We need a small brushless propeller motor for the palm-sized camera drone our biggest customer builds. They take about two million a year, four to a drone plus spares for repair counters, and they reopen the price every year. I want parts and labour under 1.80 dollars now, with room to come down. We're a small-motor shop, and hand soldering is where we're short of people: five hand-soldered joints a motor at most.

It turns a 56 mm propeller directly: 40 g of thrust in hover, 80 g at full throttle for a few seconds. That means 2 mN m at 27,000 rpm lasting and 5 mN m at up to 45,000 rpm. The battery is 7.2 V nominal, and full speed must hold down to 6.6 V. Rate it for 9 W continuous input; short bursts may go over. The controller has three motor pads, gives 5.5 A for seconds, and works out the rotor position itself. Keep cogging under 0.3 mN m so it starts smoothly. Stay under 5 g with leads, 16 mm across apart from where the leads leave, and 12 mm from the frame to the highest point.

The propeller and frame are fixed. The propeller has a 1.5 mm centre bore, 2 mm deep, and two M1.4 x 0.3 screws 5.3 mm apart. Its underside is relieved 0.5 mm deep round those holes, 2.5 mm wide at the centre and 2.3 mm at the screws. The frame has three M1.4 x 0.3 screws from below on a 6.6 mm circle, with the leads leaving midway between two of them. The leads must reach pads 65 mm from the motor's axis, and a repairer should need only a screwdriver and an iron. It flies outdoors in dust and damp air, and people drop it. Allow for 10 N on the rotor's edge, 10 N sideways at the propeller centre, 10 N from a screwdriver on a propeller screw, and a 10 N tug on the leads together.

**Design reasoning**

**What the propeller asks for**

In hover the shaft delivers 2 mN m at 27,000 rpm, which is 5.7 W. At full throttle 5 mN m at 45,000 rpm is 24 W, but only for seconds. The thrust is just 0.8 N, so the 10 N knocks size the structure, while torque and speed size the magnetic parts.

An inner rotor is the first alternative. In 16 mm, after a housing, yoke, slots and tooth tips, its gap radius is about 4.3 mm. An outer rotor puts the gap near 5.6 mm. Torque goes with radius squared, so the inner rotor gives about 60% for each millimetre of length and needs a stack of 4.7 mm instead of 2.8 mm. Add coil ends, two bearings and the propeller's pilot, and it passes 12 mm. I take an outer rotor: a 14 mm bell round an 11 mm core.

I choose nine teeth and twelve poles. Twelve teeth with fourteen poles would run smoother, but that is three more coils to wind, and 5.25 kHz in the iron instead of 4.5 kHz. With nine teeth, a magnet arc of 21 degrees makes the pulls at its two edges largely cancel. I estimate 0.2 mN m of cogging, still to be tested.

**Turns, volts and iron**

Each tooth has 1.0 mm of steel and carries eight turns of 0.3 mm copper in two layers. With the phases in star I estimate 9,000 rpm/V and 1.05 mN m/A. Full torque then takes a little under 4.8 A. At 45,000 rpm the motor needs 5.0 V plus 4.8 A x 0.2 ohm, about 6.0 V. Nine turns would need about 6.5 V and leave the controller's transistors almost nothing at 6.6 V. Seven would draw about 5.4 A, right at the controller's limit.

The core is fourteen sheets of 0.2 mm electrical steel strip, grade NO20, which the program lists under the nearest grade, M270-35A. Eddy loss goes with thickness squared, so 0.35 mm sheet would triple it, and at 4.5 kHz that matters. A progressive die stamps the sheets and locks them with three half-sheared pegs. The lowest sheet has holes instead, so that each stack parts from the next. Epoxy powder, 0.05 mm thick, insulates the slots and both ends; the bore and the tooth faces stay bare.

Each phase is one unbroken wire over three teeth. Separate coils would need joints between them, and soldering is the scarce labour. This way there are four joints: three leads and the star point. The crossovers lie under the core at three levels, laid round a 5.9 mm collar on the winding arbor and set in varnish. They clear the base's column by about 0.18 mm.

**One sheet for ring and hub**

The bell must return the magnets' flux, hold the propeller and let air through. A turned aluminium cap on a steel ring weighs less, but it is two pieces, a joint and a lot of turning, two million times a year. The price aim decides for one cup drawn from 0.8 mm DC01 steel.

Twelve pockets are ironed 0.2 mm into the wall, leaving 0.6 mm behind each magnet at an estimated 1.4 T. A 0.4 mm wall would ask for 2.1 T, which is saturation. The ribs between the pockets space the magnets, and the pocket ends stop them. The NdFeB arcs are 0.7 mm thick and leave an air gap of 0.15 mm. At 45,000 rpm each 0.038 g magnet presses outward with about 5 N, onto steel, so the glue only has to locate it.

The two propeller screws ask for a bar, so two windows are pierced beside a bar 3.2 mm wide. They open about 67 mm² over the stator. The sheet alone is too thin for a good thread, so collars are extruded 0.4 mm upward into the propeller's reliefs, which gives 1.2 mm of metal. A screw collar takes π/4 x (1.8² - 1.1²) x 0.4 = 0.64 mm³ and its hole frees 0.76 mm³, so the metal is there.

For the knock, one arm alone at its screw hole sees 10 N x 3.65 mm on a plain section 1.8 mm wide and 0.8 mm thick: 190 MPa. The stiff rim shares the load with the other arm, and I estimate about 100 MPa, apart from a local peak at the hub's bore. With 0.6 mm sheet that becomes about 180 MPa, where soft drawing steel may yield.

**Keeping a 0.15 mm gap**

Plain bushes are cheaper than ball bearings, but they wear in dust and the wear comes straight off the air gap. I use two shielded 681X bearings, 1.5 x 4 x 2 mm, centred 3.05 mm apart. They enter the base from opposite ends and stop on a step that touches only their outer rings.

The shaft is stainless 420, hardened and ground to 1.490 mm, so it slides through the tightest inner ring and pilots the propeller. It is headed from wire with a 2.4 mm flange. The bell is pressed down to the flange with 0.02 mm of interference. The hub's soft steel yields at that fit, but even 50 MPa over 1 mm of grip holds π x 1.49 x 1 x 50 x 0.12 = 28 N against 0.8 N of thrust. The edge knock also pries at this grip, which isn't worked out yet.

Thrust runs from an E-clip through a brass shim and the lower bearing into the step. The shim is picked from four thicknesses to give 0.02 to 0.07 mm of end play. Clip and shim sit in a recess under the base, with a side slot for the clip, so the shaft ends 0.2 mm above the frame.

For the crash, 10 N at the shaft's tip acts 4.5 mm above the upper bearing's centre: 45 N mm, or 139 MPa in the shaft, and the bearings take about 25 N and 15 N. The edge knock bends the shaft more: 10 N x 6.3 mm is 63 N mm, or 194 MPa. Hardened 420 yields above 1,000 MPa, so the shaft is safe; the bearing races are the doubt.

The base is die-cast A380 aluminium. Casting gives the three ears, keyway, clip slot and a tongue for the leads. The stator's seat and both bearing seats are then turned in one setting, because the air gap depends on their common axis.

**Getting three leads out**

Bringing the winding wire itself to the controller would save joints, but stiff 0.3 mm wire breaks when handled. So 30 AWG stranded leads are twisted round the tails and soldered. The three splices lie one behind another, each in its own thin tube. An adhesive-lined heat-shrink sleeve grips them and the notched tongue. It passes 1.2 mm under the bell's rim.

A 10 N tug puts about 8 MPa of plain tension on the tongue at its notches, 1.35 x 0.98 mm after draft. The lining has roughly 10 mm² on the tongue's sides and underside, so about 1 MPa of shear; that bond needs testing warm.

**Building and replacing it**

The core is stacked, coated, wound, varnished and soldered. The bearings go into the base, the wound stator is glued over the column down to its shoulder, and the sleeve is shrunk on. The rotor is built and balanced separately, lowered in, and held by shim and clip. A repairer changes the whole motor: five screws and three pads.

**Check against the brief**

- Propeller and frame fits: met. The collars, 2.4 and 2.0 mm wide at their roots, enter reliefs of 2.5 and 2.3 mm. The pilot rises 1.7 mm from the seat, so 1.2 mm of it lies in the bore beyond the relief.
- Size: met, 14 mm across of 16 and 10.2 mm high of 12. The tongue and sleeve pass the bell only at the lead exit.
- Mass: met by estimate, about 4.3 g of 5 with leads: bell 1.6, core 0.8, copper 0.5, magnets 0.5, the rest 0.9.
- Leads: met, about 85 mm from the axis when laid straight, for pads at 65 mm.
- Repair with a screwdriver and an iron: met, five screws and three pads.
- Soldering: met, four joints of five.
- Torque, speed at 6.6 V and peak current: to be tested with the propeller. The estimated constants give 6.0 V and 4.8 A. Iron drag and warm copper add to these, and must be worked out first.
- 9 W continuous: hover takes 5.7 W at the shaft and 0.8 W in the copper. Iron and air losses, and temperature, are to be tested.
- Thrust of 40 g and 80 g: the torque and speed rest on the estimates above; thrust is to be tested.
- Cogging: to be tested.
- Edge knock, screwdriver, crash and lead tug: to be tested. The doubts are the peak at the hub's bore, bearing dents and the sleeve's bond. Before release, the hub's stress and grip must be worked out, also for a knock square to the bar, and the bearing loads set against the maker's static rating. If the bond slips, the tongue must grow.
- Dust and damp: to be tested. Open cooling leaves only the bearing shields as seals. Rust protection for the bare tooth faces and the bearings is still to be chosen.
- Cost of 1.80 dollars, and room to come down: not costed. Parts and labour must be priced at two million a year. The drawn bell, headed shaft, cast base and stock bearings serve it.

Two more weak spots stay open. All the screw holes go right through, so screw length matters: one ending flush with its thread clears the wires by 0.3 mm in the base and 0.8 mm in the bell. The buyer must confirm both lengths. And the base's wall is only about 0.3 mm thick behind the keyway at the upper bearing, so that press must stay light: in its M6 seat it can reach 0.009 mm, and the stress at that fit needs a sum.

design.py (build123d, millimetres) builds the pieces and their assembly, and ends with product, the parts list, where each made piece names the folder of its shop programs. Its other words: bodies: what moves as one, the first standing still; joins: how the copies of a body hold; joints: a tree, each at 0 in the pose drawn; flexible: thin and springy; cables: drawn only; order: each copy with the way it comes from, and how far; show: about six seconds of the product at work; stands: false if it is held, hung or bolted down; mounted: what a wall, door or bench holds; part_of: the larger machine; in_place: wound, tied or threaded where it sits; yearly: how many are made in a year; spec: the ratings, loads, sizes and flows of such a product; drives: what moves each axis; tools: tool points with their payload.

FILE: design.py
"""Propeller motor of a palm-sized camera drone: a brushless outrunner with nine teeth and twelve poles."""

import math

from build123d import *


# Shaft
BEARING_BORE = 1.5  # of a 681X bearing (ISO 492: 1.492 to 1.500), and of the propeller's pilot
SHAFT_D = BEARING_BORE - 0.01  # ground within 0.001, to slide through the tightest inner ring
SHAFT_L = 10.0
SHAFT_TIP = 1.7  # above the propeller's seat
FLANGE_D = 2.4  # the bell is pressed down to it, and it rests on the upper inner ring
FLANGE_L = 1.0
PRESS_BORE = SHAFT_D - 0.02  # the hub: tight by twice what reamer and wheel scatter together
LEAD_IN = 0.1  # chamfer on shaft, bearing seats and mounting holes

# Threads for the propeller's and the frame's screws: M1.4 x 0.3 (ISO 261)
THREAD_D = 1.4
THREAD_PITCH = 0.3
TAP_DRILL = THREAD_D - THREAD_PITCH

# Bell, drawn from sheet: its wall is the magnets' flux ring
BELL_D = 14.0
BELL_H = 5.5
BELL_T = 0.8  # the bar bears a knock of 10 N on the bell's edge
BELL_EDGE_R = 0.7
BELL_CORNER_R = 0.2  # inside
WINDOW_D = 11.6
WINDOW_R = 0.5
BAR_W = 3.2
BAR_SWELL_D = 4.0
BAR_BLEND_R = 1.5
PROP_SPACING = 5.3
HUB_D = 2.2
PROP_COLLAR_D = 1.8
COLLAR_H = 0.4  # the three collars stand up from the bar, and each takes less metal than its hole gives
COLLAR_ROOT_R = 0.1
MOUTH_R = 0.2  # under the bar, where the sheet turns into a collar: the shaft's lead-in

# Magnets, each in a pocket that is ironed into the bell's wall; they leave an air gap of 0.15
POLES = 12
MAGNET_T = 0.7
MAGNET_L = 3.3
MAGNET_ARC = 21  # on nine teeth the pulls at its two edges cancel: the rotor cogs by 0.2 mN m each way
MAGNET_EDGE = 0.1
MAGNET_BACK_EDGE = 0.05  # smaller, so that its flanks bear on the ribs
MAGNET_GLUE = 0.05
BACK_IRON_T = 0.6  # the wall behind a magnet carries its flux below 1.7 T
POCKET_D = BELL_D - 2 * BACK_IRON_T
POCKET_ARC = MAGNET_ARC + 0.5  # 0.03 of play on each side
POCKET_LEAD_IN = 0.3

# Ball bearing 681X ZZ, 1.5 x 4 x 2
BEARING_D = 4.0
BEARING_W = 2.0
BEARING_EDGE = 0.1
INNER_RING_D = 2.2
OUTER_RING_BORE = 3.4
SHIELD_BORE = 2.3
SHIELD_SINK = 0.1

# E-clip DIN 6799 1.2 with its groove, and the shim between it and the lower inner ring
GROOVE_D = 1.2
GROOVE_W = 0.4
GROOVE_LAND = 0.9  # to the shaft's end
CLIP_D = 3.0
CLIP_T = 0.3
CLIP_THROAT = 1.0
CLIP_FLARE = 30
CLIP_RELIEF_D = 2.1
CLIP_PRONG_W = 0.5
SHIM_D = 2.4
SHIM_BORE = 1.6
SHIM_T = 0.2  # picked from 0.15, 0.2, 0.25 and 0.3 to suit the two bearings' widths
END_PLAY = 0.05  # 0.02 to 0.07; the magnets, which stand above the core's middle, draw the rotor down

# Stator core
TEETH = 9
TOOTH_ANGLE = 360 / TEETH
CORE_D = 11.0
CORE_BORE = 5.0
TOOTH_ROOT = 3.2  # from the axis
SHOE_ROOT = 5.05  # from the axis, leaving room for the epoxy coat beside the outermost turn
SLOT_MOUTH = 0.8
TOOTH_W = 1.0
SLOT_R = 0.1
KEY_W = 0.8  # a tab in the bore clocks the stack on the winder and on the base
KEY_H = 0.15
LAMINATION_T = 0.2
LAMINATIONS = 14  # the end lamination among them
INTERLOCKS = 3  # half-sheared pegs, which the die presses into the pits of the sheet below
INTERLOCK_PCD = 8.2
INTERLOCK_D = 0.4
INTERLOCK_H = 0.1
INTERLOCK_TIGHT = 0.02
COAT_T = 0.05  # epoxy on the whole stack

# Coils: 8 turns a tooth in two layers; in star about 9000 rpm/V, 1.05 mN m/A and, with the leads, 0.2 ohm between two tips
PHASES = 3
WIRE_D = 0.3  # the copper; its enamel, 0.33 across, has room but is not drawn
FIRST_LAYER_TURNS = 5
FIRST_TURN = 3.45  # from the axis
TURN_PITCH = 0.34
LAYER_R = (0.75, 1.09)  # the wire's centre line round the tooth's end, first and second layer
COIL_SIDE = 2.45  # straight part of a turn: it leaves room for the epoxy coat at the tooth's corners

# Crossovers and tails under the core
WIRE_BEND_R = 0.3
ARBOR_D = 5.9  # the collar of the winder's arbor: the crossovers are laid round it, and set in varnish before it comes out
CROSSOVER_R = (ARBOR_D + WIRE_D) / 2
CROSSOVER_ARC = 54  # that lies on the collar, midway between two coils
CROSSOVER_RUN = 7  # degrees at each end, where it runs straight on
CROSSOVER_BEND_R = 0.6
CROSSOVER_Z = (2.68, 2.34, 2.0)  # one level a phase
TAIL_Z = 2.0
TAIL_LEVEL = 1.2  # phase U's lead tail starts over a mounting screw, and runs level this far
TAIL_KNEE = 4.5  # where the tails turn outward, from the axis
STAR_TAIL_Z = 1.92  # lower, to pass under the next turns
STAR_PITCH = 0.4  # between the three tails of the star point
STAR_ANGLE = 242  # from the leads: under a coil, between two ears

# Base
FOOT_T = THREAD_D + LEAD_IN  # a screw that ends flush with it clears the wires by 0.3
FOOT_HUB_D = 5.8
FOOT_BLEND_R = 0.8
EARS = 3
EAR_W = 2.8
MOUNT_PCD = 6.6  # the frame's seat: three M1.4 on a 6.6 circle
TAP_RUN_OUT = 2 * THREAD_PITCH
TONGUE_W = 1.8  # the sleeve is shrunk round the tongue and the tails on it: the leads' strain relief
TONGUE_END = 8.0
TONGUE_TOP = 1.2
TONGUE_R = 0.3
TONGUE_NOTCH_X = 7.0  # the sleeve's lining keys into two notches
TONGUE_NOTCH_R = 0.4
TONGUE_NOTCH_DEPTH = 0.2
DRAFT = 2
GLUE_LINE = 0.02
TUBE_D = CORE_BORE - 2 * GLUE_LINE
TUBE_DRAFT = 1
TUBE_LEAD_IN = (0.5, 0.15)  # long, deep
TUBE_RELIEF = (0.3, 0.06)  # at the shoulder, so that the core seats flat
SHOULDER_D = 5.5
KEY_PLAY = 0.03
KEYWAY_OVER = 0.2  # past the shoulder
SEAT_D = BEARING_D - 0.005  # the middle of M6: a light press, which keeps both outer rings on one axis
RECESS_D = 4.2  # clip and shim are sunk in it
RECESS_H = FOOT_T
CLIP_SLOT_W = 3.1  # the clip and its applicator slide in through it
CLIP_SLOT_ANGLE = 120  # from the leads: between two ears

# Splices and their insulating tubes; they lie one behind another in the sleeve, where each tail is bent aside to be dipped
JOINT_X = (11.0, 15.0, 19.0)  # from the axis, phases U, V and W
JOINT_L = 2.5  # the lap of lead and tail
JOINT_D = 0.62  # the lead's seven strands of 0.1, twisted round the tail and filled with solder
TAIL_ROOM = 0.34  # the wire with its enamel or its solder film
JOINT_TUBE_T = 0.04
JOINT_TUBE_OVER = 0.8  # onto the lead's insulation
TAIL_TUBE_D = TAIL_ROOM + 2 * JOINT_TUBE_T
TAIL_TUBE_START = 0.5  # before the knee, so that no bare tail lies over the tongue
TAIL_PITCH = 0.5  # on the tongue
TAIL_BEND_R = 1.0  # off the tongue, into the bundle
STAR_X = 4.9  # from the axis
STAR_L = 1.1
STAR_TUBE_OVER = 0.2  # past each end of the solder

# Leads and sleeve; lengths run outward from the axis
LEAD_D = 0.6  # 30 AWG with thin insulation
TIP_L = 3.0
TIP_NECK_D = 0.45
TIP_END_R = 0.2
SLEEVE_D = 1.8
SLEEVE_T = 0.2  # as shrunk; its lining melts into the gaps between leads, tails and tongue, and is not drawn
SLEEVE_START = 5.2
SLEEVE_FLAT_END = 8.3
SLEEVE_ROUND_START = 10.0
SLEEVE_BEND_START = 27.2
SLEEVE_BEND_R = 30.0
SLEEVE_BEND = 17
SLEEVE_FLAT_W = 2.3
SLEEVE_FLAT_H = TONGUE_TOP + TAIL_TUBE_D + SLEEVE_T
SLEEVE_FLAT_R = (0.3, 0.6)  # its lower and upper corners
BUNDLE_R = 0.37  # from the sleeve's axis to a lead's

# Heights above the frame's seat
CORE_Z = 3.0  # core, magnets and the bell's rim all start here
CORE_H = LAMINATIONS * LAMINATION_T
PROP_SEAT_Z = CORE_Z + BELL_H
SHAFT_Z = PROP_SEAT_Z + SHAFT_TIP - SHAFT_L
TUBE_TOP = PROP_SEAT_Z - BELL_T - FLANGE_L
CLIP_Z = SHAFT_Z + GROOVE_LAND
LOWER_BEARING_Z = CLIP_Z + CLIP_T + SHIM_T + END_PLAY
UPPER_BEARING_Z = TUBE_TOP - BEARING_W
TONGUE_Z = SLEEVE_T + GLUE_LINE  # its underside, where the sleeve passes below it
KNEE_Z = TONGUE_TOP + TAIL_TUBE_D / 2

# Directions, from +x
LEAD_ANGLE = 101
CORE_ANGLE = 96
BAR_ANGLE = 57
KEY_ANGLE = CORE_ANGLE - TOOTH_ANGLE

# The leads of phases U, V and W: their loose runs, and the way each tinned tip points
LEAD_RUNS = {
    "red": [(-4.5, 40.5, 0.3), (-6.1, 45.9, 0.3), (-10.5, 51.0, 0.3), (-13.5, 53.5, 0.3), (-16.5, 55.5, 0.3), (-19.0, 56.8, 0.3),
            (-21.9, 56.5, 0.3), (-26.9, 58.1, 0.3), (-30.0, 57.9, 0.3), (-33.9, 58.6, 0.3), (-37.2, 59.5, 0.3)],
    "black": [(-4.6, 40.3, 0.9), (-6.3, 45.6, 0.9), (-10.5, 50.5, 0.9), (-15.7, 55.7, 0.9), (-18.1, 57.7, 0.7), (-19.3, 59.2, 0.5),
              (-22.6, 61.0, 0.3), (-24.4, 61.3, 0.3), (-28.8, 62.6, 0.3), (-33.9, 63.0, 0.3), (-37.8, 63.7, 0.3)],
    "white": [(-6.0, 40.9, 0.3), (-8.7, 45.9, 0.3), (-13.8, 49.2, 0.3), (-18.8, 51.1, 0.3), (-23.2, 51.8, 0.3), (-25.6, 50.9, 0.3),
              (-28.3, 49.9, 0.3), (-30.4, 49.7, 0.3), (-34.0, 47.7, 0.3), (-37.5, 46.8, 0.3), (-41.2, 45.4, 0.3)],
}
TIP_ANGLES = {"red": 183, "black": 180, "white": 211}

LANES = (-1, 0, 1)  # phases U, V and W lie side by side
UPRIGHT = (Align.CENTER, Align.CENTER, Align.MIN)
EPS = 1e-6


def turned(x, y, z, angle):
    """A point turned about the motor's axis."""
    return Vector(x, y, z).rotate(Axis.Z, angle)


def circles(edges, diameter):
    """The circular edges of that diameter, lowest first."""
    return edges.filter_by(GeomType.CIRCLE).filter_by(lambda edge: abs(2 * edge.radius - diameter) < EPS).sort_by(Axis.Z)


def bell_collars(hub_bore):
    """Place along the bar, bore and outside of the hub and of the two collars for the propeller's screws."""
    return [(0, hub_bore, HUB_D), *[(side * PROP_SPACING / 2, TAP_DRILL, PROP_COLLAR_D) for side in (-1, 1)]]


def drawn_cup(hub_bore):
    """The bell as drawn: a cup with twelve pockets ironed into its wall and three collars extruded outward. The rim is at z = 0, the bar lies along x."""
    with BuildPart() as cup:
        with BuildSketch(Plane.XZ):
            Rectangle(BELL_D / 2, BELL_H, align=Align.MIN)
            Rectangle(BELL_D / 2 - BELL_T, BELL_H - BELL_T, align=Align.MIN, mode=Mode.SUBTRACT)
        revolve(axis=Axis.Z)
        fillet(circles(cup.edges(), BELL_D - 2 * BELL_T)[-1], BELL_CORNER_R)
        fillet(circles(cup.edges(), BELL_D)[-1], BELL_EDGE_R)
        for x, bore, outside in bell_collars(hub_bore):
            with Locations((x, 0, BELL_H)):
                Cylinder(outside / 2, COLLAR_H, align=UPRIGHT)
            fillet(circles(cup.edges(Select.LAST), outside)[0], COLLAR_ROOT_R)
            with Locations((x, 0, BELL_H + COLLAR_H)):
                Hole(bore / 2)
            fillet(circles(cup.edges(Select.LAST), bore)[0], MOUTH_R)
        with PolarLocations(0, POLES, -POCKET_ARC / 2):  # the ribs between them space the magnets, and their ends stop them
            Cylinder(POCKET_D / 2, MAGNET_L, arc_size=POCKET_ARC, align=(Align.MIN, Align.MIN, Align.MIN), mode=Mode.SUBTRACT)
        chamfer(cup.edges().group_by(Axis.Z)[0].filter_by(GeomType.LINE), POCKET_LEAD_IN)
    return cup.part


def window_sketch():
    """The two windows, one on each side of the bar."""
    with BuildSketch() as windows:
        Circle(WINDOW_D / 2)
        Rectangle(BELL_D, BAR_W, mode=Mode.SUBTRACT)
        Circle(BAR_SWELL_D / 2, mode=Mode.SUBTRACT)
        fillet(windows.vertices().filter_by(lambda v: abs(v.X) > BAR_SWELL_D / 2), WINDOW_R)
        fillet(windows.vertices().filter_by(lambda v: abs(v.X) < BAR_SWELL_D / 2), BAR_BLEND_R)
    return windows.sketch


def make_bell():
    with BuildPart() as bell:
        add(drawn_cup(PRESS_BORE))
        with BuildSketch(Plane.XY.offset(BELL_H)):
            add(window_sketch())
        extrude(amount=-BELL_T, mode=Mode.SUBTRACT)
        with Locations((0, 0, BELL_H + COLLAR_H)), GridLocations(PROP_SPACING, 0, 2, 1):
            Hole(THREAD_D / 2)  # the propeller's seat: two M1.4; a screw that ends flush with the bar clears the coils by 0.8
    return bell.part


def make_magnet():
    with BuildPart() as magnet:
        with BuildSketch(Plane.XZ.rotated((0, 0, -MAGNET_ARC / 2))), Locations((POCKET_D / 2 - MAGNET_GLUE, 0)):
            Rectangle(MAGNET_T, MAGNET_L, align=(Align.MAX, Align.MIN))
        revolve(axis=Axis.Z, revolution_arc=MAGNET_ARC)
        chamfer(magnet.edges().filter_by(Axis.Z).group_by(Axis.X)[0], MAGNET_EDGE)
        chamfer(magnet.edges().filter_by(Axis.Z).group_by(Axis.X)[-1], MAGNET_BACK_EDGE)
    return magnet.part


def make_shaft():
    with BuildPart() as shaft:
        Cylinder(SHAFT_D / 2, SHAFT_L, align=UPRIGHT)
        chamfer(circles(shaft.edges(), SHAFT_D), LEAD_IN)
        with Locations((0, 0, TUBE_TOP - SHAFT_Z)):
            Cylinder(FLANGE_D / 2, FLANGE_L, align=UPRIGHT)
        chamfer(circles(shaft.edges(), FLANGE_D), LEAD_IN)
        with BuildSketch(Plane.XY.offset(GROOVE_LAND)):
            Circle(SHAFT_D / 2)
            Circle(GROOVE_D / 2, mode=Mode.SUBTRACT)
        extrude(amount=GROOVE_W, mode=Mode.SUBTRACT)
    return shaft.part


def make_shim():
    with BuildPart() as shim:
        with BuildSketch():
            Circle(SHIM_D / 2)
            Circle(SHIM_BORE / 2, mode=Mode.SUBTRACT)
        extrude(amount=SHIM_T)
    return shim.part


def make_e_clip():
    """It opens toward -x, and grips the groove with three prongs."""
    throat_x = math.sqrt(GROOVE_D**2 - CLIP_THROAT**2) / 2
    flare = CLIP_THROAT / 2 + (CLIP_D / 2 - throat_x) * math.tan(math.radians(CLIP_FLARE))
    with BuildPart() as clip:
        with BuildSketch(mode=Mode.PRIVATE) as relief:
            Circle(CLIP_RELIEF_D / 2)
            Rectangle(CLIP_D, CLIP_D, align=(Align.MAX, Align.CENTER), mode=Mode.SUBTRACT)
            Rectangle(CLIP_D, CLIP_PRONG_W, mode=Mode.SUBTRACT)
        with BuildSketch():
            Circle(CLIP_D / 2)
            Circle(GROOVE_D / 2, mode=Mode.SUBTRACT)
            add(relief.sketch, mode=Mode.SUBTRACT)
            Polygon((-throat_x, -CLIP_THROAT / 2), (-throat_x, CLIP_THROAT / 2), (-CLIP_D / 2, flare), (-CLIP_D / 2, -flare), align=None, mode=Mode.SUBTRACT)
        extrude(amount=CLIP_T)
    return clip.part


def make_bearing_inner_ring():
    with BuildPart() as ring:
        Cylinder(INNER_RING_D / 2, BEARING_W, align=UPRIGHT)
        Hole(BEARING_BORE / 2)
        chamfer(circles(ring.edges(), BEARING_BORE), BEARING_EDGE)
    return ring.part


def make_bearing_outer_ring():
    with BuildPart() as ring:
        Cylinder(BEARING_D / 2, BEARING_W, align=UPRIGHT)
        chamfer(circles(ring.edges(), BEARING_D), BEARING_EDGE)
        with Locations((0, 0, 0), (0, 0, BEARING_W - SHIELD_SINK)):
            Cylinder(OUTER_RING_BORE / 2, SHIELD_SINK, align=UPRIGHT, mode=Mode.SUBTRACT)
        Hole(SHIELD_BORE / 2)
    return ring.part


def slot_corners():
    """The slot between two teeth, centred on +x and open past the core's rim."""
    half = math.radians(TOOTH_ANGLE / 2)
    shoe_half = (SHOE_ROOT * math.sin(half) - SLOT_MOUTH / 2) / math.cos(half)
    flank = [turned(x, y, 0, -TOOTH_ANGLE / 2) for x, y in ((TOOTH_ROOT, TOOTH_W / 2), (SHOE_ROOT, TOOTH_W / 2), (SHOE_ROOT, shoe_half))]
    side = [(p.X, p.Y) for p in flank] + [(CORE_D / 2 + LAMINATION_T, -SLOT_MOUTH / 2)]
    return side + [(x, -y) for x, y in reversed(side)]


def core_sketch():
    """The outline of a lamination, with its key on +x."""
    with BuildSketch() as slot:
        Polygon(*slot_corners(), align=None)
        fillet(slot.vertices(), SLOT_R)
    with BuildSketch() as core:
        Circle(CORE_D / 2)
        with PolarLocations(0, TEETH, TOOTH_ANGLE / 2):
            add(slot.sketch, mode=Mode.SUBTRACT)
        Circle(CORE_BORE / 2, mode=Mode.SUBTRACT)
        with Locations((CORE_BORE / 2, 0)):
            RectangleRounded(2 * KEY_H, KEY_W, KEY_H / 2)
    return core.sketch


def interlock_places():
    return PolarLocations(INTERLOCK_PCD / 2, INTERLOCKS)


def make_lamination():
    with BuildPart() as lamination:
        extrude(core_sketch(), amount=LAMINATION_T)
        with Locations((0, 0, -INTERLOCK_H)), interlock_places():
            Cylinder((INTERLOCK_D + INTERLOCK_TIGHT) / 2, INTERLOCK_H, align=UPRIGHT)
        with Locations((0, 0, LAMINATION_T)), interlock_places():
            Hole(INTERLOCK_D / 2, INTERLOCK_H)
    return lamination.part


def make_end_lamination():
    """The lowest sheet has holes in place of pegs, so that one stack parts from the next in the die."""
    with BuildPart() as lamination:
        extrude(core_sketch(), amount=LAMINATION_T)
        with interlock_places():
            Hole(INTERLOCK_D / 2)
    return lamination.part


def make_core_coat():
    """The epoxy skin between core and wire: both ends of the stack and its slots. Bore, seat and shoe faces stay bare."""
    with BuildPart() as coat:
        with BuildSketch(Plane.XY.offset(-COAT_T)):
            offset(core_sketch(), COAT_T)
            Circle(CORE_D / 2, mode=Mode.INTERSECT)
            Circle(CORE_BORE / 2, mode=Mode.SUBTRACT)
        extrude(amount=CORE_H + 2 * COAT_T)
        extrude(core_sketch(), amount=CORE_H, mode=Mode.SUBTRACT)
        with Locations((0, 0, -COAT_T)):
            Cylinder(ARBOR_D / 2, COAT_T, align=UPRIGHT, mode=Mode.SUBTRACT)
    return coat.part


def coil_corners(angle):
    """Corners and bend radii of one coil: outward along the tooth in the first layer, and back in the second."""
    steps = [FIRST_TURN + k * TURN_PITCH for k in range(FIRST_LAYER_TURNS)]
    first = [(x, way * LAYER_R[0]) for x in steps for way in (-1, 1)]
    second = [(x, way * LAYER_R[1]) for x in reversed(steps[1:]) for way in (-1, 1)]
    sides = [turned(x, y, CORE_Z + CORE_H / 2, angle) for x, y in first[:-1] + second[1:]]  # the outermost turn climbs from one to the other
    corners = []
    for k, (a, b) in enumerate(zip(sides, sides[1:])):
        radius = (b - a).length / 2
        rise = Vector(0, 0, (COIL_SIDE / 2 + radius) * (-1) ** k)  # over the tooth, then under it
        corners += [(a + rise, radius), (b + rise, radius)]
    return corners


def below(corner, z):
    """The bend at the foot of a coil's first or last side."""
    return Vector(corner[0].X, corner[0].Y, z), WIRE_BEND_R


def bundle_place(phase, x):
    """Where a phase lies in the round part of the sleeve: V on top, U and W below it."""
    return Vector(x, 0, SLEEVE_D / 2) + Vector(0, 0, BUNDLE_R).rotate(Axis.X, -LANES[phase] * 360 / PHASES)


def lead_tail(phase, corner):
    """From the first side of a phase down to the tongue, along it, and on through its splice."""
    foot = below(corner, TAIL_Z)
    knee, off = (Vector(x, LANES[phase] * TAIL_PITCH, KNEE_Z) for x in (TAIL_KNEE, SLEEVE_FLAT_END))
    drop = [foot[0] + (Vector(knee.X, knee.Y, TAIL_Z) - foot[0]).normalized() * TAIL_LEVEL] if phase == 0 else []
    onward = [off, *(bundle_place(phase, x) for x in (SLEEVE_ROUND_START, JOINT_X[phase] + JOINT_L))]
    return [foot, *((point, WIRE_BEND_R) for point in (*drop, knee)), *((point, TAIL_BEND_R) for point in onward)]


def star_tail(phase, corner):
    """From the last side of a phase down, and on through the star joint."""
    return [below(corner, STAR_TAIL_Z), *((turned(x, LANES[phase] * STAR_PITCH, KNEE_Z, STAR_ANGLE), WIRE_BEND_R) for x in (TAIL_KNEE, STAR_X + STAR_L))]


def crossover_corners(angle, z):
    """Onto the arbor's collar, round it about that direction, and off it again."""
    run = CROSSOVER_R / math.cos(math.radians(CROSSOVER_RUN))
    first, last = ((turned(run, 0, z, angle + way * (CROSSOVER_ARC / 2 + CROSSOVER_RUN)), CROSSOVER_BEND_R) for way in (-1, 1))
    return [first, (turned(CROSSOVER_R / math.cos(math.radians(CROSSOVER_ARC / 2)), 0, z, angle), CROSSOVER_R), last]


def coil_angles(phase):
    """The three teeth of a phase. The leads leave along +x."""
    return [CORE_ANGLE - LEAD_ANGLE + tooth * TOOTH_ANGLE for tooth in range(LANES[phase], LANES[phase] + TEETH, PHASES)]


def winding_corners(phase):
    """One unbroken wire: lead tail, three coils 120 degrees apart with two crossovers under the core, star tail."""
    angles, level = coil_angles(phase), CROSSOVER_Z[phase]
    coils = [coil_corners(angle) for angle in angles]
    corners = lead_tail(phase, coils[0][0])[::-1]
    for angle, coil, following in zip(angles, coils, coils[1:]):
        corners += [*coil, below(coil[-1], level), *crossover_corners(angle + PHASES * TOOTH_ANGLE / 2, level), below(following[0], level)]
    return corners + coils[-1] + star_tail(phase, coils[-1][-1])


def wire_bends(corners):
    """Each bend of a wire through these corners: its start and end, the headings there, and its radius."""
    for (before, _), (corner, radius), (after, _) in zip(corners, corners[1:], corners[2:]):
        come, go = (corner - before).normalized(), (after - corner).normalized()
        setback = radius * math.tan(math.radians(come.get_angle(go)) / 2)
        yield corner - come * setback, corner + go * setback, come, go, radius


def wire_path(corners):
    """The centre line of a wire through these corners."""
    at = corners[0][0]
    with BuildLine() as path:
        for start, end, come, _, _ in wire_bends(corners):
            if (start - at).length > EPS:
                Line(at, start)
            TangentArc(start, end, tangent=come)
            at = end
        Line(at, corners[-1][0])
    return path.wire()


def wound_phase(phase):
    corners = winding_corners(phase)
    with BuildPart() as winding:
        with BuildSketch(Plane(corners[0][0], x_dir=(0, 1, 0), z_dir=(1, 0, 0))):
            Circle(WIRE_D / 2)
        sweep(path=wire_path(corners))
    return winding.part


def make_winding_u():
    return wound_phase(0)


def make_winding_v():
    return wound_phase(1)


def make_winding_w():
    return wound_phase(2)


def ear_places():
    """The three mounting holes; the leads leave midway between two of them."""
    return PolarLocations(MOUNT_PCD / 2, EARS, 180 / EARS)


def cast_base():
    """The base as cast, before it is cored: a foot with three ears, along +x the tongue for the sleeve, and a tapered column with its keyway."""
    rise = math.tan(math.radians(TUBE_DRAFT))
    with BuildPart() as base:
        with BuildSketch() as ears:
            Circle(FOOT_HUB_D / 2)
            with ear_places(), Locations((-MOUNT_PCD / 4, 0)):
                SlotCenterToCenter(MOUNT_PCD / 2, EAR_W)
            fillet([v for v in ears.vertices() if abs(math.hypot(v.X, v.Y) - FOOT_HUB_D / 2) < EPS and abs(v.Y) > EPS], FOOT_BLEND_R)
        extrude(amount=FOOT_T)
        with BuildSketch():
            RectangleRounded(TONGUE_END, TONGUE_W, TONGUE_R, align=(Align.MIN, Align.CENTER))
            with Locations((TONGUE_NOTCH_X, 0)), GridLocations(0, TONGUE_W + 2 * (TONGUE_NOTCH_R - TONGUE_NOTCH_DEPTH), 1, 2):
                Circle(TONGUE_NOTCH_R, mode=Mode.SUBTRACT)
        extrude(amount=TONGUE_TOP)
        draft(base.faces().filter_by(lambda face: abs(face.normal_at().Z) < EPS), Plane.XY, DRAFT)
        Cone(SHOULDER_D / 2 + CORE_Z * rise, SHOULDER_D / 2 - (TUBE_TOP - CORE_Z) * rise, TUBE_TOP, align=UPRIGHT)
        with BuildSketch(Plane.XY.offset(CORE_Z - KEYWAY_OVER).rotated((0, 0, KEY_ANGLE - LEAD_ANGLE))), Locations((CORE_BORE / 2 - KEY_H - KEY_PLAY, 0)):
            Rectangle(KEY_W, KEY_W + 2 * KEY_PLAY, align=(Align.MIN, Align.CENTER))
        extrude(amount=TUBE_TOP - CORE_Z + KEYWAY_OVER, taper=-TUBE_DRAFT / 2, mode=Mode.SUBTRACT)
    return base.part


def base_underside():
    """What the die leaves free under the base: the recess, the slot that leads the clip into it, and the sleeve's room below the tongue."""
    with BuildPart() as room:
        with BuildSketch(Plane.XY.offset(RECESS_H)):
            Circle(RECESS_D / 2)
            Rectangle(MOUNT_PCD, CLIP_SLOT_W, rotation=CLIP_SLOT_ANGLE, align=(Align.MIN, Align.CENTER))
        extrude(amount=-RECESS_H, taper=-DRAFT)
        with BuildSketch(Plane.XY.offset(TONGUE_Z)), Locations((SLEEVE_START - GLUE_LINE, 0)):
            Rectangle(TONGUE_END - SLEEVE_START + TONGUE_R, SLEEVE_FLAT_W, align=(Align.MIN, Align.CENTER))
        extrude(amount=-TONGUE_Z, taper=-DRAFT)
    return room.part


def make_base():
    (lead_l, lead_deep), (relief_l, relief_deep) = TUBE_LEAD_IN, TUBE_RELIEF
    with BuildPart() as base:
        add(cast_base())
        add(base_underside(), mode=Mode.SUBTRACT)
        with BuildSketch(Plane.XZ):  # the stator's seat, down to the shoulder on which the core stops
            Polygon((TUBE_D / 2, CORE_Z + relief_l), (TUBE_D / 2 - relief_deep, CORE_Z), (SHOULDER_D, CORE_Z), (SHOULDER_D, TUBE_TOP),
                    (TUBE_D / 2 - lead_deep, TUBE_TOP), (TUBE_D / 2, TUBE_TOP - lead_l), align=None)
        revolve(axis=Axis.Z, mode=Mode.SUBTRACT)
        Hole(OUTER_RING_BORE / 2)  # the step between the seats touches the outer rings only
        with Locations((0, 0, TUBE_TOP)):
            Hole(SEAT_D / 2, BEARING_W)
        Cylinder(SEAT_D / 2, LOWER_BEARING_Z + BEARING_W, align=UPRIGHT, mode=Mode.SUBTRACT)
        seats = circles(base.edges(), SEAT_D)
        chamfer([seats[0], seats[-1]], LEAD_IN)
        with ear_places():
            Cylinder(THREAD_D / 2, FOOT_T + TAP_RUN_OUT, align=UPRIGHT, mode=Mode.SUBTRACT)
        chamfer(circles(base.edges(), THREAD_D).group_by(Axis.Z)[0], LEAD_IN)
    return base.part


def make_lead_joint():
    """A lap splice along x: the lead's strands, twisted round the winding's tail from end to end and filled with solder."""
    with BuildPart() as joint:
        with BuildSketch(Plane.YZ):
            Circle(JOINT_D / 2)
            Circle(TAIL_ROOM / 2, mode=Mode.SUBTRACT)
        extrude(amount=JOINT_L)
    return joint.part


def joint_tube(phase):
    """Heat-shrink tube as shrunk: over the tail from before the tongue, over the splice, and onto the lead."""
    *_, (before, _), knee, off, down, _ = lead_tail(phase, coil_corners(coil_angles(phase)[0])[0])
    start = knee[0] + (before - knee[0]).normalized() * TAIL_TUBE_START
    neck = Plane(bundle_place(phase, JOINT_X[phase] - JOINT_TUBE_T), x_dir=(0, 1, 0), z_dir=(1, 0, 0))
    with BuildPart() as tube:
        with BuildSketch(neck):
            Circle(TAIL_TUBE_D / 2)
            Circle(TAIL_ROOM / 2, mode=Mode.SUBTRACT)
        sweep(path=wire_path([(neck.origin, 0), down, off, knee, (start, 0)]))
        with BuildSketch(neck):
            Circle(LEAD_D / 2 + JOINT_TUBE_T)
            Circle(TAIL_ROOM / 2, mode=Mode.SUBTRACT)
        extrude(amount=JOINT_TUBE_T + JOINT_L + JOINT_TUBE_OVER)
        with BuildSketch(neck.offset(JOINT_TUBE_T)):
            Circle(LEAD_D / 2)
        extrude(amount=JOINT_L + JOINT_TUBE_OVER, mode=Mode.SUBTRACT)
    return tube.part


def make_joint_tube_u():
    return joint_tube(0)


def make_joint_tube_v():
    return joint_tube(1)


def make_joint_tube_w():
    return joint_tube(2)


def make_star_joint():
    """Solder round the three tails, which lie abreast from end to end."""
    with BuildPart() as joint:
        with BuildSketch(Plane.YZ):
            SlotCenterToCenter(2 * STAR_PITCH, JOINT_D)
            with GridLocations(STAR_PITCH, 0, PHASES, 1):
                Circle(TAIL_ROOM / 2, mode=Mode.SUBTRACT)
        extrude(amount=STAR_L)
    return joint.part


def make_star_tube():
    with BuildPart() as tube:
        with BuildSketch(Plane.YZ.offset(-STAR_TUBE_OVER)):
            SlotCenterToCenter(2 * STAR_PITCH, JOINT_D + 2 * JOINT_TUBE_T)
            SlotCenterToCenter(2 * STAR_PITCH, LEAD_D, mode=Mode.SUBTRACT)
        extrude(amount=STAR_L + 2 * STAR_TUBE_OVER)
    return tube.part


def make_sleeve():
    """Heat-shrink tube as shrunk: wide round the tongue and the tails on it, then round over the splices and the bundle of leads."""
    with BuildPart() as sleeve:
        with BuildLine(Plane.XY.offset(SLEEVE_D / 2), mode=Mode.PRIVATE) as path:
            Line((SLEEVE_ROUND_START, 0), (SLEEVE_BEND_START, 0))
            CenterArc((SLEEVE_BEND_START, -SLEEVE_BEND_R), SLEEVE_BEND_R, 90, -SLEEVE_BEND)
        for wall, mode in ((0, Mode.ADD), (SLEEVE_T, Mode.SUBTRACT)):
            with BuildSketch(Plane.YZ.offset(SLEEVE_FLAT_END), mode=Mode.PRIVATE) as flat, Locations((0, SLEEVE_FLAT_H / 2)):
                Rectangle(SLEEVE_FLAT_W - 2 * wall, SLEEVE_FLAT_H - 2 * wall)
                for end, radius in zip((0, -1), SLEEVE_FLAT_R):
                    fillet(flat.vertices().group_by(Axis.Y)[end], radius - wall)
            with BuildSketch(Plane.YZ.offset(SLEEVE_ROUND_START), mode=Mode.PRIVATE) as bundle, Locations((0, SLEEVE_D / 2)):
                Circle(SLEEVE_D / 2 - wall)
            extrude(flat.sketch, amount=SLEEVE_FLAT_END - SLEEVE_START, dir=(-1, 0, 0), mode=mode)
            loft([flat.sketch, bundle.sketch], mode=mode)
            sweep(bundle.sketch, path.line, mode=mode)
    return sleeve.part


def make_tinned_tip():
    """A lead's stripped end, along x; the solder gathers toward its point."""
    with BuildPart() as tip:
        with BuildSketch() as half:
            Polygon((0, 0), (TIP_L, 0), (TIP_L, LEAD_D / 2), (TIP_L / 2, LEAD_D / 2), (0, TIP_NECK_D / 2), align=None)
            fillet(half.vertices().group_by(Axis.X)[-1].sort_by(Axis.Y)[-1], TIP_END_R)
        revolve(axis=Axis.X)
    return tip.part


def lead_way(phase, colour):
    """Points and directions of a lead, from its splice through the sleeve to its tinned tip."""
    _, across, height = bundle_place(phase, 0)
    way = [(turned(x, across, height, LEAD_ANGLE), turned(1, 0, 0, LEAD_ANGLE)) for x in (JOINT_X[phase] + JOINT_L, SLEEVE_BEND_START)]
    mouth = turned(SLEEVE_BEND_START, -SLEEVE_BEND_R, 0, LEAD_ANGLE) + turned(0, SLEEVE_BEND_R + across, height, LEAD_ANGLE - SLEEVE_BEND)
    way.append((mouth, turned(1, 0, 0, LEAD_ANGLE - SLEEVE_BEND)))
    run = [mouth, *map(Vector, LEAD_RUNS[colour])]
    way += [(b, (c - a).normalized()) for a, b, c in zip(run, run[1:], run[2:])]
    way.append((run[-1], turned(1, 0, 0, TIP_ANGLES[colour])))
    return [["stator", list(point), list(direction)] for point, direction in way]


if __name__ == "__main__":
    stator, rotor = Rot(0, 0, LEAD_ANGLE), Pos(0, 0, CORE_Z) * Rot(0, 0, BAR_ANGLE)
    star = stator * Rot(0, 0, STAR_ANGLE) * Pos(STAR_X, 0, KNEE_Z)
    core = Pos(0, 0, CORE_Z) * Rot(0, 0, KEY_ANGLE)
    bearings = [Pos(0, 0, LOWER_BEARING_Z), Pos(0, 0, UPPER_BEARING_Z)]
    poles = [rotor * Rot(0, 0, 360 * k / POLES) for k in range(POLES)]
    lamination, magnet, lead_joint, tip = make_lamination(), make_magnet(), make_lead_joint(), make_tinned_tip()
    inner_ring, outer_ring = make_bearing_inner_ring(), make_bearing_outer_ring()
    assembly = Compound(children=[
        stator * make_base(),  # Base-1
        *[place * outer_ring for place in bearings],  # Bearing outer ring
        *[place * inner_ring for place in bearings],  # Bearing inner ring
        core * make_end_lamination(),  # End lamination-1
        *[core * Pos(0, 0, k * LAMINATION_T) * lamination for k in range(1, LAMINATIONS)],  # Lamination
        core * make_core_coat(),  # Core coat-1
        stator * make_winding_u(),  # Winding U-1
        stator * make_winding_v(),  # Winding V-1
        stator * make_winding_w(),  # Winding W-1
        *[stator * Pos(bundle_place(phase, x)) * lead_joint for phase, x in enumerate(JOINT_X)],  # Lead joint
        stator * make_joint_tube_u(),  # Joint tube U-1
        stator * make_joint_tube_v(),  # Joint tube V-1
        stator * make_joint_tube_w(),  # Joint tube W-1
        star * make_star_joint(),  # Star joint-1
        star * make_star_tube(),  # Star tube-1
        stator * make_sleeve(),  # Sleeve-1
        *[Pos(*run[-1]) * Rot(0, 0, TIP_ANGLES[colour]) * tip for colour, run in LEAD_RUNS.items()],  # Tinned tip
        rotor * make_bell(),  # Bell-1
        *[place * magnet for place in poles[0::2]],  # North magnet
        *[place * magnet for place in poles[1::2]],  # South magnet
        Pos(0, 0, SHAFT_Z) * make_shaft(),  # Shaft-1
        Pos(0, 0, CLIP_Z + CLIP_T) * make_shim(),  # Shim-1
        stator * Pos(0, 0, CLIP_Z) * Rot(0, 0, CLIP_SLOT_ANGLE) * make_e_clip(),  # E-clip-1
    ])

CORE = ["End lamination-1", *[f"Lamination-{k}" for k in range(1, LAMINATIONS)]]
MAGNETS = [f"{pole} magnet-{k + 1}" for k in range(POLES // 2) for pole in ("North", "South")]
WINDINGS = ["Winding U-1", "Winding V-1", "Winding W-1"]
JOINT_TUBES = ["Joint tube U-1", "Joint tube V-1", "Joint tube W-1"]
JOINT_TUBE = {"bought": "thin-wall heat-shrink tube 0.7 / 0.35, PET", "material": "PET", "flexible": True, "finish": "black plastic", "grams": 0.001}
BEARING = "ball bearing 681X ZZ, 1.5 x 4 x 2, oiled"
UP, DOWN = [0, 0, 1], [0, 0, -1]
OUTWARD = list(turned(1, 0, 0, LEAD_ANGLE))
STARWARD = list(turned(1, 0, 0, LEAD_ANGLE + STAR_ANGLE))
CLIPWARD = list(turned(1, 0, 0, LEAD_ANGLE + CLIP_SLOT_ANGLE))

product = {
    "name": "Brushless propeller motor 1103 for a palm-sized camera drone",
    "yearly": 2000000,
    "part_of": "camera drone",
    "pieces": {
        "Base": {"folder": "base", "material": "aluminium A380", "finish": "aluminium"},
        "Lamination": {"folder": "lamination", "material": "electrical steel M270-35A", "finish": "steel"},
        "End lamination": {"folder": "end_lamination", "material": "electrical steel M270-35A", "finish": "steel"},
        "Core coat": {"bought": "insulating epoxy resin powder, class H, dark green", "material": "epoxy resin", "finish": "#27301c paint", "grams": 0.015},
        "Winding U": {"folder": "winding_u", "material": "copper", "finish": "copper", "flexible": True},
        "Winding V": {"folder": "winding_v", "material": "copper", "finish": "copper", "flexible": True},
        "Winding W": {"folder": "winding_w", "material": "copper", "finish": "copper", "flexible": True},
        "Bell": {"folder": "bell", "material": "steel DC01", "finish": "black paint"},
        "Shaft": {"folder": "shaft", "material": "stainless steel 420", "finish": "stainless steel"},
        "Shim": {"folder": "shim", "material": "brass C260", "finish": "brass"},
        "E-clip": {"bought": "E-clip DIN 6799 1.2", "material": "spring steel", "flexible": True, "finish": "blackened steel", "grams": 0.009},
        "North magnet": {"bought": "arc magnet NdFeB N52H, epoxy coated, north face inward", "material": "NdFeB", "finish": "#2b2b2b paint", "grams": 0.038},
        "South magnet": {"bought": "arc magnet NdFeB N52H, epoxy coated, south face inward", "material": "NdFeB", "finish": "#2b2b2b paint", "grams": 0.038},
        "Bearing outer ring": {"bought": BEARING, "material": "bearing steel 100Cr6", "finish": "steel", "grams": 0.09},
        "Bearing inner ring": {"bought": BEARING, "material": "bearing steel 100Cr6", "finish": "steel", "grams": 0.03},
        "Lead joint": {"bought": "solder SAC305 in the twisted strands of a 30 AWG lead", "material": "solder", "finish": "tin", "grams": 0.004},
        "Star joint": {"bought": "solder SAC305, dipped", "material": "solder", "finish": "tin", "grams": 0.005},
        "Joint tube U": JOINT_TUBE,
        "Joint tube V": JOINT_TUBE,
        "Joint tube W": JOINT_TUBE,
        "Star tube": {"bought": "thin-wall heat-shrink tube 1.2, PET", "material": "PET", "finish": "black plastic", "grams": 0.001},
        "Sleeve": {"bought": "adhesive-lined heat-shrink tube 3 / 1, thin wall, grey", "material": "cross-linked polyolefin", "flexible": True, "finish": "#707073 plastic", "grams": 0.04},
        # A tinned tip is the end of its lead's own strands, and no separate part
        "Tinned tip": {"bought": "stripped and tinned end of a 30 AWG lead", "material": "tinned copper", "finish": "tin", "grams": 0.006},
    },
    "bodies": {
        "stator": ["Base-1"],
        "rotor": ["Bell-1", *MAGNETS, "Shaft-1", "Shim-1", "E-clip-1", "Bearing inner ring-1", "Bearing inner ring-2"],
    },
    "joins": [
        *[[f"Bearing outer ring-{k}", "Base-1", "press"] for k in (1, 2)],  # against the step
        *[[lower, upper, "press"] for lower, upper in zip(CORE, CORE[1:])],  # interlocked in the die
        *[["Core coat-1", sheet, "glue"] for sheet in CORE],  # fused on
        *[[sheet, "Base-1", "glue"] for sheet in CORE],  # retaining compound on the tube
        *[[winding, "Core coat-1", "glue"] for winding in WINDINGS],  # varnish
        *[[f"Lead joint-{k + 1}", winding, "solder"] for k, winding in enumerate(WINDINGS)],
        *[["Star joint-1", winding, "solder"] for winding in WINDINGS],
        *[[tube, f"Lead joint-{k + 1}", "press"] for k, tube in enumerate(JOINT_TUBES)],  # shrunk on by heat
        ["Star tube-1", "Star joint-1", "press"],  # shrunk on by heat
        ["Sleeve-1", "Base-1", "glue"],  # shrunk round the tongue; its lining bonds it to the tongue and to 13 mm or more of each lead
        *[[magnet, "Bell-1", "glue"] for magnet in MAGNETS],  # on bare steel
        ["Shaft-1", "Bell-1", "press"],
        ["E-clip-1", "Shaft-1", "snap"],  # thrust runs from it through shim and lower bearing into the base's step
    ],
    "joints": [{"name": "spin", "type": "hinge", "on": "stator", "moves": "rotor", "at": [0, 0, TUBE_TOP], "axis": UP}],
    # Direct drive: 2 mN m at 2 A in hover, 5 mN m at 4.7 A for seconds, up to 45,000 rpm with its propeller.
    "drives": [{"joint": "spin", "by": ["Winding V-1", "North magnet-1"], "rated": 0.002, "peak": 0.005, "speed": 270000, "brake": False}],
    "tools": [{"on": "Bell-1", "at": [0, 0, PROP_SEAT_Z], "payload_kg": 0.04}],
    # Supply: one rail, the drone's two-cell battery of 7.2 V, through the six-transistor bridge on the drone's controller; 2 A lasting, 4.7 A peak.
    # Phase U: red lead, Lead joint-1, Winding U. Phase V: black lead, Lead joint-2, Winding V. Phase W: white lead, Lead joint-3, Winding W.
    # The three windings meet in the Star joint, and the tinned tips are soldered to the controller's pads.
    # The motor has no brake, encoder or sensor: the controller reads the idle phase, brakes electrically, and cuts off at stall or overcurrent.
    "cables": [{"d": LEAD_D, "finish": f"{colour} plastic", "through": lead_way(phase, colour)} for phase, colour in enumerate(LEAD_RUNS)],
    "order": [
        {"put": ["Base-1"]},
        # Each bearing is pressed by its outer ring, on a guide pin
        {"put": ["Bearing outer ring-1", "Bearing inner ring-1"], "from": DOWN, "travel": 5},
        {"put": ["Bearing outer ring-2", "Bearing inner ring-2"], "from": UP, "travel": 5},
        {"group": "wound stator", "steps": [
            {"put": [CORE[0]]},
            *[{"put": [sheet], "from": UP, "travel": 2} for sheet in CORE[1:]],  # the die stacks them
            {"put": ["Core coat-1"], "in_place": "poured"},  # the powder is melted onto the hot stack in a fluid bed, and cured
            *[{"put": [winding], "in_place": "wound"} for winding in WINDINGS],
            # The solder is melted on, with the leads in it, and the tubes slide on wide and are then shrunk
            *[{"put": [copy], "from": STARWARD, "travel": 4} for copy in ("Star joint-1", "Star tube-1")],
            *[{"put": [copy], "from": OUTWARD, "travel": 20} for k, tube in enumerate(JOINT_TUBES) for copy in (f"Lead joint-{k + 1}", tube)],
        ]},
        {"put": ["@wound stator"], "from": UP, "travel": 8},
        {"put": ["Sleeve-1"], "from": OUTWARD, "travel": 18},
        {"put": ["Tinned tip-1", "Tinned tip-2", "Tinned tip-3"], "from": UP, "travel": 2},  # they come with their leads
        {"group": "rotor", "steps": [
            {"put": ["Bell-1"]},
            {"put": ["Shaft-1"], "from": DOWN, "travel": 8},  # tip first and up to its flange: no journal passes the hub
            {"put": MAGNETS[0::2], "from": DOWN, "travel": 5},
            {"put": MAGNETS[1::2], "from": DOWN, "travel": 5},  # then balanced; the putty, which differs from rotor to rotor, is not drawn
        ]},
        {"put": ["@rotor"], "from": UP, "travel": 8},
        {"put": ["Shim-1"], "from": DOWN, "travel": 3},
        {"put": ["E-clip-1"], "from": CLIPWARD, "travel": 5},
    ],
    "show": [
        {"move": {"spin": 180}, "seconds": 1.5, "steady": True},
        {"move": {"spin": 900}, "seconds": 2, "steady": True},
        {"move": {"spin": 2520}, "seconds": 2.5, "steady": True},
    ],
    "stands": False,
    "mounted": ["Base-1"],  # three screws from the drone's frame, with thread locker; like the propeller's two, they are not part of the motor
    "spec": {
        "grams": 4.0,
        "volts": 7.2,
        "watts": 9,
        "mates": [["Base-1", f"PCD {MOUNT_PCD}"], *[[copy, f"M{THREAD_D}x{THREAD_PITCH}"] for copy in ("Base-1", "Bell-1")]],
        "loads": [
            {"on": "Bell-1", "newtons": 0.8, "way": UP, "at": [0, 0, PROP_SEAT_Z]},  # full thrust
            {"joint": "spin", "newton_metres": 0.005},
            {"on": "Bell-1", "newtons": 10, "way": DOWN, "at": list(turned(PROP_SPACING / 2, 0, PROP_SEAT_Z, BAR_ANGLE))},  # a driver on a propeller screw
            *[{"on": "Bell-1", "newtons": 10, "way": DOWN, "at": list(turned(BELL_D / 2 - BELL_EDGE_R, 0, PROP_SEAT_Z, BAR_ANGLE + on))} for on in (0, 90)],  # a knock on the edge
            {"on": "Base-1", "newtons": 10, "way": OUTWARD, "at": list(turned(TONGUE_NOTCH_X, 0, TONGUE_TOP, LEAD_ANGLE))},  # a tug on the leads
            {"on": "Shaft-1", "newtons": 10, "way": [1, 0, 0], "at": [0, 0, PROP_SEAT_Z + SHAFT_TIP]},  # a crash: 400 times the weight of rotor and propeller
        ],
    },
}
